**Background**

Fashion shops want low, rectangular sunglasses for adults, with a clear frame and blue lenses. They sell in several colours at a price between cheap and middle, so cost matters a great deal, but the pair must not feel flimsy. We plan 100,000 pairs a year.

**Goals**

- One size fits most adults without adjustment. Noses have flanks splayed 15 to 30 degrees, and ears lie about 100 mm behind the outer ends of the front.
- On a head 150 mm wide, each temple presses with 1 to 2.5 N.
- The pair weighs 35 g at most.
- The front is no more than 40 mm high, for the narrow look.
- The temples fold, and stay at any angle under their own weight. Any optician can retighten them.
- The open pair stands on a flat shop shelf without rocking.

**Constraints**

- Folded, it fits the shops' usual case, 160 x 60 x 40 mm inside.
- The lenses have no optical power and meet ISO 12312-1, filter category 1, with at least 99% of ultraviolet blocked.
- A lens stays in place when a thumb wipes it with 10 N.
- The pair is worn in sun, sweat and sunscreen, and may lie in a parked car at 80 °C.
- The maker is a volume eyewear factory. It has sheet cutting, milling, lens edging, wire bending, soldering, injection moulding, its own toolroom, ovens, tumbling, polishing, dip coating, printing and assembly benches. Its suppliers offer sheet, resin, wire, lens blanks, small metal fittings, fasteners and plating.

# The design

**What the head and the case ask for**

The case limits the width to 160 mm and the head is 150 mm wide, so I make the front 145 mm wide and 36 mm high and let the temples spread. The grip needs a spring somewhere. At 1.6 N on an ear 96 mm behind the pivot, each hinge sees 1.6 x 96 = 154 N mm. That moment sizes the hinge anchors, the temples and the bridge. The other loads are the 10 N thumb on a lens and the weight of a folded temple on its pivot.

**How much curve**

A flat front stands away from the face at its ends. A strongly wrapped one, of base 6 (radius about 88 mm), sets its ends 38 mm behind the bridge and fills the 40 mm case before a temple is folded. I take base 2, radius 260 mm, which sets the ends back by about 10 mm. The front leans 6 degrees, lower edge toward the cheeks. Its faces and those of the lenses are concentric spheres, so the rim keeps the same depth round the lens everywhere.

**Material, and what the weight allows**

Cutting the front from sheet is the trade's usual way. But the rims and bridge cover only about a third of their rectangle, so two thirds of the sheet becomes chips, and the nose pads have to be added. At 100,000 a year I mould instead, in clear polycarbonate, which softens far above 80 °C. The temples are of the same resin.

Glass lenses fail on weight. Each lens has about 2,400 mm³: 2.9 g in polycarbonate, 6 g in glass. The pair comes to about 30 g with the first and 36 g with the second. So the lenses are polycarbonate too, dyed blue, with a UV400 absorber in the resin and a hard coat against scratches. They are 1.8 mm thick all over, and concentric faces at this radius give only about 0.01 dioptre.

**Holding a lens without glue**

Each lens has a 118 degree V-ridge that snaps into a groove 0.7 mm deep. The ridge is 0.05 mm larger than the groove all round, so the lens can't rattle. The groove is 2.3 mm wide at its mouth. In a front 4.4 mm thick, that leaves 1 mm of rim before and behind it. The lower rim is only 2.9 mm high, so it can bow outward as the lens goes in.

A thumb's 10 N on the 31 degree flanks spreads the rim with 10 / tan 31° = 17 N, or 0.12 N/mm round the edge. Over its 45 mm span the lower rim bows about 0.1 mm, against 0.7 mm of hold.

Milling the groove afterwards is the obvious process. A cutter moving in one plane, though, wanders about 0.5 mm either way in this curved rim and takes half of a 1 mm lip. Following the curve takes a third axis and a set-up for each opening. I mould the groove round a loose, lens-shaped steel core, which leaves the mould in the front and is pushed out of the warm rim by hand. That costs labour on 200,000 openings a year, and the push must be proven on first shots.

The lens has to be gated somewhere on its edge. I cut a flat on the ridge at the outer end for the gate. A pocket in the groove, with a floor of 4 x 1.6 mm lying 0.8 mm from the flat, gives the gate's stub room, so the lens seats on its bevel and not on the stub. The price is that the ridge enters the rim by as little as 0.4 mm along the flat. I put it there because the rim is nearly 10 mm wide at that end and hardly bows.

**Nose**

Pads on wire arms adjust to any nose, but add four small pieces and soldering. I mould two fixed pads with the front. They carry on from the nasal wall without a step, stand 4.6 mm behind the rim, and curve away so that some part of the face matches each splay from 15 to 30 degrees.

**Hinges, stops and grip**

A hinge moulded in the plastic is cheapest, but its friction comes from a permanent squeeze, and plastic creeps under that. A sprung hinge is bulkier and dearer, and the frame can be the spring. So I buy a plain three-knuckle hinge, 4.5 mm high, in plated nickel silver. The knuckle enters its fork with 0.03 mm of play, and an M1.4 screw draws the cheeks shut on it. A temple of 7 g with its centre 50 mm out needs 3.4 N mm. A pinch of 50 N gives 2 x 0.1 x 50 x 1.05 = 10 N mm, with greased faces. The screw threads into the lower cheek for 3.3 turns, carries a dry locking patch, and has a slot on top for the optician.

Opening ends when the mitred temple root meets the back of the front, about 4 mm outboard of the pivot. The grip therefore pulls each hinge with 154 / 4 = 38 N. Two arrow-headed anchors hold each hinge half in the plastic. In the front their shoulders offer about 6.6 mm², so the plastic sees 6 MPa. They reach 2.7 mm deep, with 1.4 mm of cover, which is the other reason for the 4.4 mm. At 3.5 mm only half a millimetre would be left.

At rest the temples are 126 mm apart at the ears, so a 150 mm head spreads each by 12 mm. At 1.6 N a temple bends about 3.5 mm and the front lets it swing about 9 mm more, which agrees. The bridge, 5.9 x 4.4 mm, then sees 1.6 x 110 / 19 = 9 MPa.

The temples are 3.6 mm thick, 19 mm tall at the root, and taper to 7.5 mm at the ear. They turn down 35 degrees behind the ear on a 50 mm radius. A wire core would let an optician bend them, but it is one more piece, in plain view, and the brief wants no adjustment.

**Moulding and assembly**

Front, temples and lenses take five moulds. The front's walls lean 1 degree to both sides of a parting at half depth. Its gate is on one end piece, because a gate at each end makes the melt meet in the bridge. The lenses part along their ridge, whose flanks serve as draft.

1. Lay the hot hinge halves and the loose cores in the moulds, and mould the front and temples round them.
2. Push out the cores, trim, anneal against stress round the metal, and polish.
3. Snap in the lenses, gated edge first.
4. Grease each knuckle, push it into its fork from behind, and drive the screw from above.

**Against the brief**

- Height: met, 36 mm of 40.
- Weight: met, about 30 g of 35.
- Case: met. Folded, the pair is 145 x 36 x about 30 mm, in 160 x 60 x 40. One temple folds 85.8 degrees to the far rim, and the other lies on it at 82.3.
- Ears: met. The bend centres 99 mm behind the ends of the front, for about 100 asked.
- Grip: about 1.6 N by calculation, to be tested.
- Noses: shaped for the range, to be tested on faces.
- Temples staying put: 10 N mm against 3.4 by calculation, to be tested. Retightening: met, by the slotted screw.
- Standing: level as drawn, but not shown for moulded pairs. The tips end at the level of the lower rims, yet a front hinge half that sits 0.1 mm askew over its 4.5 mm height moves a tip by 0.1 x 126 / 4.5 = 2.8 mm. First pairs must be tried on a flat plate, and the seats of the hinge halves corrected in the moulds.
- No optical power: met by shape, 0.01 dioptre against the 0.12 that ISO 12312-1 allows. Tint, ultraviolet and the rest of that standard: to be tested on coated lenses.
- Thumb on the lens: holds by calculation, to be tested, above all at the gate flat.
- Sunscreen and heat: to be tested. Some stress stays round the metal even after annealing, and sunscreen can craze polycarbonate there, so I want samples soaked.
- Sun and sweat: not shown. The clear frame needs an ultraviolet stabiliser in its resin against yellowing, and the plating a sweat test.
- Not flimsy: to be judged in the hand on first samples.
- Cost: not costed. The five moulds and the handwork on the cores must be priced before the moulds are ordered.

Two more weak spots stay open. Without a spring, the hinge's pinch wears and needs retightening; if samples slacken too soon, the screw needs a spring washer. And a temple forced outward loads the anchors directly, so their pull-out force has to be worked out, and their shoulders widened if it is low. The hinges are also nickel plated. They sit off the skin, but that won't satisfy every allergic wearer, so they need a coat proven against nickel release, or another metal.

design.py (build123d, millimetres) builds the pieces and their assembly, and ends with product, the parts list, where each made piece names the folder of its shop programs. Its other words: bodies: what moves as one, the first standing still; joins: how the copies of a body hold; joints: a tree, each at 0 in the pose drawn; holds_by: the pair that keeps a setting, or hand, or load; stops: copies that meet at the end of a range; order: each copy with the way it comes from, and how far; show: about six seconds of the product at work; yearly: how many are made in a year; spec: the ratings, loads, sizes and flows of such a product.

FILE: design.py
"""Narrow rectangular sunglasses: clear front and temples, blue lenses, three-knuckle stock hinges."""
from functools import cache
from itertools import accumulate
from math import cos, dist, radians, sin, sqrt, tan

from build123d import *

# Right and left are as seen from the front, not the wearer's.

DRAFT = 1
RING_SPAN = 9  # points to each edge of a closed curve
REACH = 12  # of drafted walls, to each side

# Front. Its faces and those of the lenses lie on concentric spheres; depths count back from its face.
CURVE_R = 260  # base 2
TILT = 6  # lower edge toward the cheeks
FRONT_T = 4.4
MID_DEPTH = FRONT_T / 2
EYE_Z = 18
FACE_ROUND, BACK_ROUND, OPENING_ROUND = 1.0, 0.7, 0.3
# (x, z), clockwise: the right half of the outline from the bridge, the right opening, the foot of the right nose pad
OUTLINE = [(0, 28.4), (4.5, 29.2), (9, 31.2), (14, 33.3), (22, 35.1), (40, 36.1), (57, 35.8), (66, 35.1), (70, 33.6),
           (71.7, 30.4), (72.5, 21), (71.8, 11.5), (70.8, 7.6), (69, 5.2), (65, 3), (56, 1.2), (37, 0), (22, 0.9),
           (17, 2.1), (13.7, 4.7), (10.2, 10.8), (6.8, 17.6), (4.1, 21.1), (0, 22.5)]
OPENING = [(39, 2.9), (30, 3.3), (22, 4.8), (17.3, 7), (13.6, 11.8), (12.1, 18.5), (13.6, 25.5), (17.5, 28.6), (28, 31),
           (44, 31.7), (56, 30.7), (60.2, 28.7), (62.6, 23), (62.3, 14), (60.2, 7.8), (55.5, 4.5), (48, 3.2)]
PAD = [(12.2, 7), (11.1, 9), (9.7, 12), (8.3, 14.9), (7.2, 17), (6.8, 18.7), (7.7, 20.3), (9.6, 20.9), (11.3, 20.1), (11.6, 17),
       (12.4, 13), (13.7, 9.5), (14.4, 7), (13.5, 6.1)]  # its nasal side is flush with the rim
PAD_CREST = (10.4, 15)
PAD_STEPS = [(3.4, 1), (4.8, 0.97), (6.2, 0.87), (7.6, 0.67), (8.6, 0.4), (9, 0.1)]  # depth and size of each section
MARK_D, MARK_X, MARK_PITCH = 2, 70.5, 9  # ejector marks on the back of each end piece, above and below the hinge
MARK_DEPTH = 0.1

# Lenses: UV400, filter category 1 of ISO 12312-1
LENS_T = 1.8
BEVEL, GROOVE = 118, 0.7  # the standard V-bevel for spectacle rims
LENS_GRIP = 0.05  # the rim is stretched so far all round, against rattle
GATE_FLAT_X, LENS_GATE_Z = 63.2, 19.8  # the gate lies in the middle of a flat on the ridge
POCKET_L, POCKET_W, POCKET_DEPTH = 4, 1.6, 0.8  # the floor of the rim's pocket for the gate's vestige, from the flat
POCKET_TAPER, POCKET_ROUND = 10, 0.3
LENS_X, WIPE = 37.5, 10  # the middle of a lens, and the newtons of a thumb that cleans it

# Temples, measured from the pivot
ROOT_H, TEMPLE_T, TEMPLE_IN = 19, 3.6, 2
CROWN_R, TEMPLE_ROUND = 75, 0.7
ROOT_Y, ROOT_L, SHAFT_H = -6, 8, 7.5  # the root before its mitre, its parallel length, the shaft's height
KNEE_Y, KNEE_Z = 96, 4  # where the shaft turns down behind the ear
DROP, DROP_R = 35, 50
TIP_IN = 12
# y, how far the temple has swept inward there, and the height of its crown
TEMPLE_ROWS = [(-10, 0, 0), (15, 0, 0.5), (40, 0.3, 2), (65, 1.6, 3), (90, 4.8, 1), (115, 9.8, -8), (140, 15.4, -24)]
FOLD, SECOND_FOLD = 85.8, 82.3  # until the tip meets the far rim, and until the second temple lies on the first
HEAD_GRIP = 1.6  # newtons with which a head 150 wide spreads each temple

# Hinges, measured from the pivot: stock 4.5 mm anchor hinges with interchangeable halves, to their sizes as plated
PIVOT_X, PIVOT_Z = 66.9, 20.5
PIVOT_STAND = 2.7  # behind the end piece
HINGE_H = 4.5
KNUCKLE_D, CHEEK_T = 3, 1.2  # three knuckles
FORK_GAP = HINGE_H - 2 * CHEEK_T
KNUCKLE_PLAY, LEAD_IN = 0.03, 0.2  # the screw draws the cheeks in by the play, and then pinches the knuckle
PIVOT_HOLE = 1.45
BASE_W = 3.6
BASE_Y, BASE_T = -2, 1.8
PLATE_X, PLATE_L, PLATE_T = 1.7, 8.2, 0.8
PLATE_Y = -KNUCKLE_D / 2  # the plate reaches as far as the knuckle, and so seals a straight pocket in the mould
GUSSET_Y = 6
ANCHOR_H, ANCHOR_PITCH, FRONT_TIP = 1.5, 2.3, 2
NECK_L, NECK_H, BARB_L, BARB_ANGLE = 0.7, 0.8, 0.9, 45
TEMPLE_TIP, TEMPLE_ANCHOR_Y = 3, 4
BURIED_ROUND = 0.3  # on every edge that the plastic closes round, against crazing
SCREW_D, SCREW_PITCH, SCREW_L = 1.4, 0.3, 4.5  # standard M1.4 spectacle screw
HEAD_D, HEAD_H, SLOT_W = 2.5, 0.8, 0.35

LEAN = tan(radians(DRAFT))
CENTRE = Vector(0, CURVE_R * cos(radians(TILT)), EYE_Z + CURVE_R * sin(radians(TILT)))


def at_depth(x, z, depth):
    """The point at x, z that lies so deep behind the face of the front."""
    return Vector(x, CENTRE.Y - sqrt((CURVE_R - depth) ** 2 - x ** 2 - (z - CENTRE.Z) ** 2), z)


PIVOT = at_depth(PIVOT_X, PIVOT_Z, FRONT_T) + (0, PIVOT_STAND, 0)
RIGHT, LEFT = Pos(PIVOT), Pos(-PIVOT.X, PIVOT.Y, PIVOT.Z)
EAR = PIVOT + (TEMPLE_IN - TIP_IN / 2, KNEE_Y, 0)


def behind(depth):
    """All that lies deeper than this behind the face."""
    return Solid.make_sphere(CURVE_R - depth).translate(CENTRE)


def ring(points, out, place):
    """The edges of the closed curve through points, widened by out; place(x, z) sets it in space."""
    knots = [0, *accumulate(dist(a, b) for a, b in zip(points, points[1:] + points[:1]))]

    def closed(spots):
        return Edge.make_spline(spots + spots[:1], [(spots[1] - spots[-1]).normalized()] * 2, parameters=knots, scale=False)

    flat = closed([Vector(p) for p in points])
    ways = [flat.tangent_at(Vector(p)) * out for p in points]
    spots = [place(x - way.Y, z + way.X) for (x, z), way in zip(points, ways)]
    cuts = [0, *spots[RING_SPAN::RING_SPAN], 1]
    return [closed(spots).trim(a, b) for a, b in zip(cuts, cuts[1:])]


def walled(points, out, *levels):
    """A solid through the front. Its walls run from level to level, each (depth, widening), and end widened by out."""
    ends = [ring(points, out, lambda x, z: Vector(x, PIVOT.Y / 2 + run, z)) for run in (-REACH, REACH)]
    rings = [ends[0], *(ring(points, wider, lambda x, z: at_depth(x, z, depth)) for depth, wider in levels), ends[1]]
    walls = [Face.make_surface_from_curves(*edges) for pair in zip(rings, rings[1:]) for edges in zip(*pair)]
    return Solid(Shell(walls + [Face(Wire(end)) for end in ends]))


def drafted(points, lean):
    """Walls that lean in (out, for a negative lean) to both sides of the parting line."""
    return walled(points, -lean * REACH, (MID_DEPTH, 0))


def bevelled(out):
    """A V-edge that follows the curve of the rim at half its depth; its ridge stands out from the right opening."""
    foot = out - MID_DEPTH / tan(radians(BEVEL / 2))
    return walled(OPENING, foot, (0, foot), (MID_DEPTH, out), (FRONT_T, foot))


def gate_pocket():
    """Room in the right groove for the vestige of the lens's gate, so that the lens seats on its bevel alone."""
    flat = at_depth(GATE_FLAT_X, LENS_GATE_Z, MID_DEPTH)
    rim = Plane(flat, x_dir=CENTRE - flat, z_dir=(CENTRE - flat).cross(Vector(0, 0, 1)))
    with BuildPart(mode=Mode.PRIVATE) as pocket:
        with BuildSketch(rim.offset(POCKET_DEPTH)):
            Rectangle(POCKET_W, POCKET_L)
        extrude(amount=-(POCKET_DEPTH + GROOVE), taper=-POCKET_TAPER)
        fillet(pocket.edges() - pocket.faces().sort_by(Axis.X)[0].edges(), POCKET_ROUND)
    return pocket.part


def both_sides(shape):
    return [shape, shape.mirror(Plane.YZ)]


def nose_pad():
    """Its face carries on the nasal wall of the rim, and curves away through a splay of 15 to 30 where the nose bears."""
    with BuildPart(mode=Mode.PRIVATE) as pad:
        for depth, size in PAD_STEPS:
            with BuildSketch(Plane(Pos(at_depth(*PAD_CREST, depth)) * Rot(X=90 + TILT))):
                with BuildLine():
                    Spline([(Vector(p) - Vector(PAD_CREST)) * size for p in PAD], periodic=True)
                make_face()
        loft()
    return pad.part


@cache
def front_body():
    """The front without its lens grooves and the rooms of its hinge halves."""
    with BuildPart() as front:
        add(drafted(OUTLINE + [(-x, z) for x, z in OUTLINE[-2:0:-1]], LEAN))
        add(behind(0), mode=Mode.INTERSECT)
        add(behind(FRONT_T), mode=Mode.SUBTRACT)
        add(both_sides(drafted(OPENING, -LEAN)), mode=Mode.SUBTRACT)
        fillet([e for face in front.faces().filter_by(GeomType.SPHERE) for w in face.inner_wires() for e in w.edges()], OPENING_ROUND)
        for side, radius in ((0, FACE_ROUND), (-1, BACK_ROUND)):
            fillet(front.faces().filter_by(GeomType.SPHERE).sort_by(Axis.Y)[side].outer_wire().edges(), radius)
        add(both_sides(nose_pad()))
        for z in (PIVOT_Z - MARK_PITCH / 2, PIVOT_Z + MARK_PITCH / 2):
            floor = at_depth(MARK_X, z, FRONT_T - MARK_DEPTH)
            add(both_sides(Solid.make_cylinder(MARK_D / 2, 1, Plane(floor, z_dir=CENTRE - floor))), mode=Mode.SUBTRACT)
    return front.part


def make_front():
    with BuildPart() as front:
        add(front_body())
        add(both_sides(bevelled(GROOVE)), mode=Mode.SUBTRACT)
        add(both_sides(gate_pocket()), mode=Mode.SUBTRACT)
        add([side * make_front_hinge() for side in (RIGHT, LEFT)], mode=Mode.SUBTRACT)
    return front.part


@cache
def make_right_lens():
    with BuildPart() as lens:
        add(bevelled(GROOVE + LENS_GRIP))
        add(behind(MID_DEPTH - LENS_T / 2), mode=Mode.INTERSECT)
        add(behind(MID_DEPTH + LENS_T / 2), mode=Mode.SUBTRACT)
        split(bisect_by=Plane.YZ.offset(GATE_FLAT_X), keep=Keep.BOTTOM)
    return lens.part


def make_left_lens():
    return make_right_lens().mirror(Plane.YZ)


def temple_profile(less):
    """The temple seen from the side, made smaller all round by less. Its tip reaches the level of the lower rims."""
    root, half = ROOT_H / 2 - less, SHAFT_H / 2 - less
    down, across = Vector(1, 0).rotate(Axis.Z, -DROP), Vector(0, half).rotate(Axis.Z, -DROP)
    knee, corner = Vector(KNEE_Y, KNEE_Z), Vector(tan(radians(DROP / 2)), 1) * half
    tip = knee + down * (KNEE_Z + PIVOT_Z - SHAFT_H / 2 + (TEMPLE_T / 2 + TIP_IN) * LEAN) / sin(radians(DROP))
    with BuildSketch(mode=Mode.PRIVATE) as profile:
        with BuildLine():
            FilletPolyline((ROOT_Y, root), (ROOT_L, root), knee + corner, tip + across, radius=DROP_R + half)
            ThreePointArc(tip + across, tip + down * half, tip - across)
            FilletPolyline(tip - across, knee - corner, (ROOT_L, -root), (ROOT_Y, -root), radius=DROP_R - half)
            Line((ROOT_Y, -root), (ROOT_Y, root))
        make_face()
    return profile.sketch


@cache
def temple_body():
    """The right temple: its side profile, cut to a band that is crowned outside and sweeps inward."""
    with BuildPart() as temple:
        for inward in (-1, 2 * TIP_IN):
            with BuildSketch(Plane.YZ.offset(TEMPLE_IN + TEMPLE_T - inward)):
                add(temple_profile(inward * LEAN))
        loft()
        for y, inward, crown in TEMPLE_ROWS:
            with BuildSketch(Plane.XZ.offset(-y)):
                with Locations((TEMPLE_IN - inward, crown)):
                    Rectangle(2 * TEMPLE_T, 2 * ROOT_H, align=(Align.MIN, Align.CENTER))
                with Locations((TEMPLE_IN - inward + TEMPLE_T - CROWN_R, crown)):
                    Circle(CROWN_R, mode=Mode.INTERSECT)
        loft(mode=Mode.INTERSECT)
        root = temple.faces().sort_by(Axis.Y)[0]
        fillet([e for side in temple.faces().sort_by(SortBy.AREA)[-2:] for e in side.edges() - root.edges()], TEMPLE_ROUND)
        add(behind(FRONT_T).translate(-PIVOT), mode=Mode.INTERSECT)  # the root stops against the back of the front
    return temple.part


@cache
def make_right_temple():
    with BuildPart() as temple:
        add(temple_body())
        add(make_temple_hinge(), mode=Mode.SUBTRACT)
    return temple.part


def make_left_temple():
    return make_right_temple().mirror(Plane.YZ)


def anchors(root, tip):
    """Two posts with arrow heads, one above the other, round which the plastic closes. They point along root's +y."""
    with BuildPart(mode=Mode.PRIVATE) as post:
        with BuildSketch(), Locations((0, NECK_L)):
            Trapezoid(tip + 2 * BARB_L / tan(radians(BARB_ANGLE)), BARB_L, BARB_ANGLE, align=(Align.CENTER, Align.MIN))
        extrude(amount=ANCHOR_H / 2, both=True)
        fillet(post.edges(), BURIED_ROUND)
        with BuildSketch(Plane.XZ):
            RectangleRounded(tip - 2 * BURIED_ROUND, NECK_H, BURIED_ROUND)
        extrude(amount=-NECK_L)
    return [root * Pos(0, 0, z) * post.part for z in (-ANCHOR_PITCH / 2, ANCHOR_PITCH / 2)]


@cache
def make_front_hinge():
    """The fork. The screw passes its upper cheek and threads into the lower."""
    with BuildPart() as hinge:
        with Locations((0, BASE_Y)):
            Box(BASE_W, BASE_T, HINGE_H, align=(Align.CENTER, Align.MAX, Align.CENTER))
        fillet(hinge.edges() - hinge.edges().group_by(Axis.Y)[-1], BURIED_ROUND)
        with BuildSketch(Plane.XY.offset(FORK_GAP / 2), Plane.XY.offset(-HINGE_H / 2)):
            Circle(KNUCKLE_D / 2)
            Rectangle(KNUCKLE_D, -BASE_Y, align=(Align.CENTER, Align.MAX))
        extrude(amount=CHEEK_T)
        add(anchors(Pos(0, BASE_Y - BASE_T) * Rot(Z=180), FRONT_TIP))
        Hole(SCREW_D / 2)
        with Locations((0, 0, HINGE_H / 2)):
            Hole(PIVOT_HOLE / 2, CHEEK_T)
    return hinge.part


@cache
def make_temple_hinge():
    """The middle knuckle, braced to its plate by a gusset. Turned over, it serves the left side."""
    with BuildPart() as hinge:
        with Locations((PLATE_X, PLATE_Y)):
            Box(PLATE_T, PLATE_L, HINGE_H, align=(Align.MIN, Align.MIN, Align.CENTER))
        fillet(hinge.edges() - hinge.edges().group_by(Axis.X)[0], BURIED_ROUND)
        with BuildSketch():
            Circle(KNUCKLE_D / 2)
            Polygon((0, PLATE_Y), (PLATE_X, PLATE_Y), (PLATE_X, GUSSET_Y), (-KNUCKLE_D / 3, KNUCKLE_D / 3), align=None)
        extrude(amount=(FORK_GAP - KNUCKLE_PLAY) / 2, both=True)
        chamfer(hinge.edges(Select.LAST).filter_by(Plane.XY).filter_by(lambda e: e.center().X < PLATE_X - LEAD_IN), LEAD_IN)
        add(anchors(Pos(PLATE_X + PLATE_T, TEMPLE_ANCHOR_Y) * Rot(Z=-90), TEMPLE_TIP))
        Hole(PIVOT_HOLE / 2)
    return hinge.part


def make_screw():
    with BuildPart() as screw:
        Cylinder(HEAD_D / 2, HEAD_H, align=(Align.CENTER, Align.CENTER, Align.MIN))
        fillet(screw.edges().sort_by(Axis.Z)[-1], HEAD_H * 0.6)
        Cylinder(SCREW_D / 2, SCREW_L, align=(Align.CENTER, Align.CENTER, Align.MAX))
        chamfer(screw.edges().sort_by(Axis.Z)[0], LEAD_IN)
        with Locations((0, 0, HEAD_H)):
            Box(SLOT_W, HEAD_D, HEAD_H, mode=Mode.SUBTRACT)
    return screw.part


if __name__ == "__main__":
    assembly = Compound(children=[
        Location() * make_front(),  # Front-1
        Location() * make_right_lens(),  # Right lens-1
        Location() * make_left_lens(),  # Left lens-1
        RIGHT * make_right_temple(),  # Right temple-1
        LEFT * make_left_temple(),  # Left temple-1
        *[side * make_front_hinge() for side in (RIGHT, LEFT)],  # Front hinge
        *[side * make_temple_hinge() for side in (RIGHT, LEFT * Rot(0, 180, 0))],  # Temple hinge
        *[side * Pos(0, 0, HINGE_H / 2) * make_screw() for side in (RIGHT, LEFT)],  # Screw
    ])

product = {
    "name": "Rectangular sunglasses",
    "yearly": 100000,
    "pieces": {
        "Front": {"folder": "front", "material": "PC", "finish": "clear"},
        "Right lens": {"folder": "right_lens", "material": "PC", "finish": "#2a9cff clear"},
        "Left lens": {"folder": "left_lens", "material": "PC", "finish": "#2a9cff clear"},
        "Right temple": {"folder": "right_temple", "material": "PC", "finish": "clear"},
        "Left temple": {"folder": "left_temple", "material": "PC", "finish": "clear"},
        "Front hinge": {"bought": "three-knuckle spectacle hinge 4.5 mm, fork half with anchors", "material": "nickel silver", "finish": "nickel", "grams": 0.5,
                        "threads": [{"male": False, "d": SCREW_D, "pitch": SCREW_PITCH, "from": [0, 0, -FORK_GAP / 2], "to": [0, 0, -HINGE_H / 2]}]},
        "Temple hinge": {"bought": "three-knuckle spectacle hinge 4.5 mm, temple half with anchors", "material": "nickel silver", "finish": "nickel", "grams": 0.6},
        "Screw": {"bought": "slotted spectacle screw M1.4 x 4.5 with locking patch", "material": "stainless steel 304", "finish": "stainless steel", "grams": 0.08,
                  "threads": [{"male": True, "d": SCREW_D, "pitch": SCREW_PITCH, "from": [0, 0, 0], "to": [0, 0, -SCREW_L]}]},
    },
    "bodies": {"front": ["Front-1"], "right temple": ["Right temple-1", "Temple hinge-1"], "left temple": ["Left temple-1", "Temple hinge-2"]},
    "joins": [["Front-1", "Front hinge-1", "overmould"], ["Front-1", "Front hinge-2", "overmould"],
              ["Right temple-1", "Temple hinge-1", "overmould"], ["Left temple-1", "Temple hinge-2", "overmould"],
              ["Right lens-1", "Front-1", "snap"], ["Left lens-1", "Front-1", "snap"]],
    "joints": [
        {"name": "right fold", "type": "hinge", "on": "front", "moves": "right temple", "at": list(RIGHT.position), "axis": [0, 0, 1],
         "range": [0, FOLD], "holds_by": ["Front hinge-1", "Temple hinge-1"]},
        {"name": "left fold", "type": "hinge", "on": "front", "moves": "left temple", "at": list(LEFT.position), "axis": [0, 0, -1],
         "range": [0, FOLD], "holds_by": ["Front hinge-2", "Temple hinge-2"]}],
    "stops": [{"joint": f"{side.lower()} fold", "at": angle, "between": [f"{side} temple-1", "Front-1"]} for side in ("Right", "Left") for angle in (0, FOLD)],
    # The front and the temples are not pushed onto their hinge halves: they are moulded round them
    "order": [
        {"put": ["Front hinge-1", "Front hinge-2"]},
        {"put": ["Front-1"], "from": [0, -1, 0], "travel": 20},
        {"put": ["Right lens-1", "Left lens-1"], "from": [0, -1, 0], "travel": 20},  # each goes in gated edge first
        {"group": "right", "steps": [{"put": ["Temple hinge-1"]}, {"put": ["Right temple-1"], "from": [1, 0, 0], "travel": 10}]},
        {"group": "left", "steps": [{"put": ["Temple hinge-2"]}, {"put": ["Left temple-1"], "from": [-1, 0, 0], "travel": 10}]},
        {"put": ["@right"], "from": [0, 1, 0], "travel": 20},
        {"put": ["@left"], "from": [0, 1, 0], "travel": 20},
        {"put": ["Screw-1", "Screw-2"], "from": [0, 0, 1], "travel": 20}],
    "show": [{"move": {"left fold": FOLD}, "seconds": 1.5}, {"move": {"right fold": SECOND_FOLD}, "seconds": 1.5},
             {"move": {"right fold": 0}, "seconds": 1.5}, {"move": {"left fold": 0}, "seconds": 1.5}],
    "spec": {"size": [145, 146, 36], "grams": 30,
             "loads": [{"on": "Right temple-1", "newtons": HEAD_GRIP, "way": [1, 0, 0], "at": list(EAR)},
                       {"on": "Left temple-1", "newtons": HEAD_GRIP, "way": [-1, 0, 0], "at": [-EAR.X, EAR.Y, EAR.Z]},
                       {"on": "Right lens-1", "newtons": WIPE, "way": [0, 1, 0], "at": list(at_depth(LENS_X, EYE_Z, MID_DEPTH))}]},
}
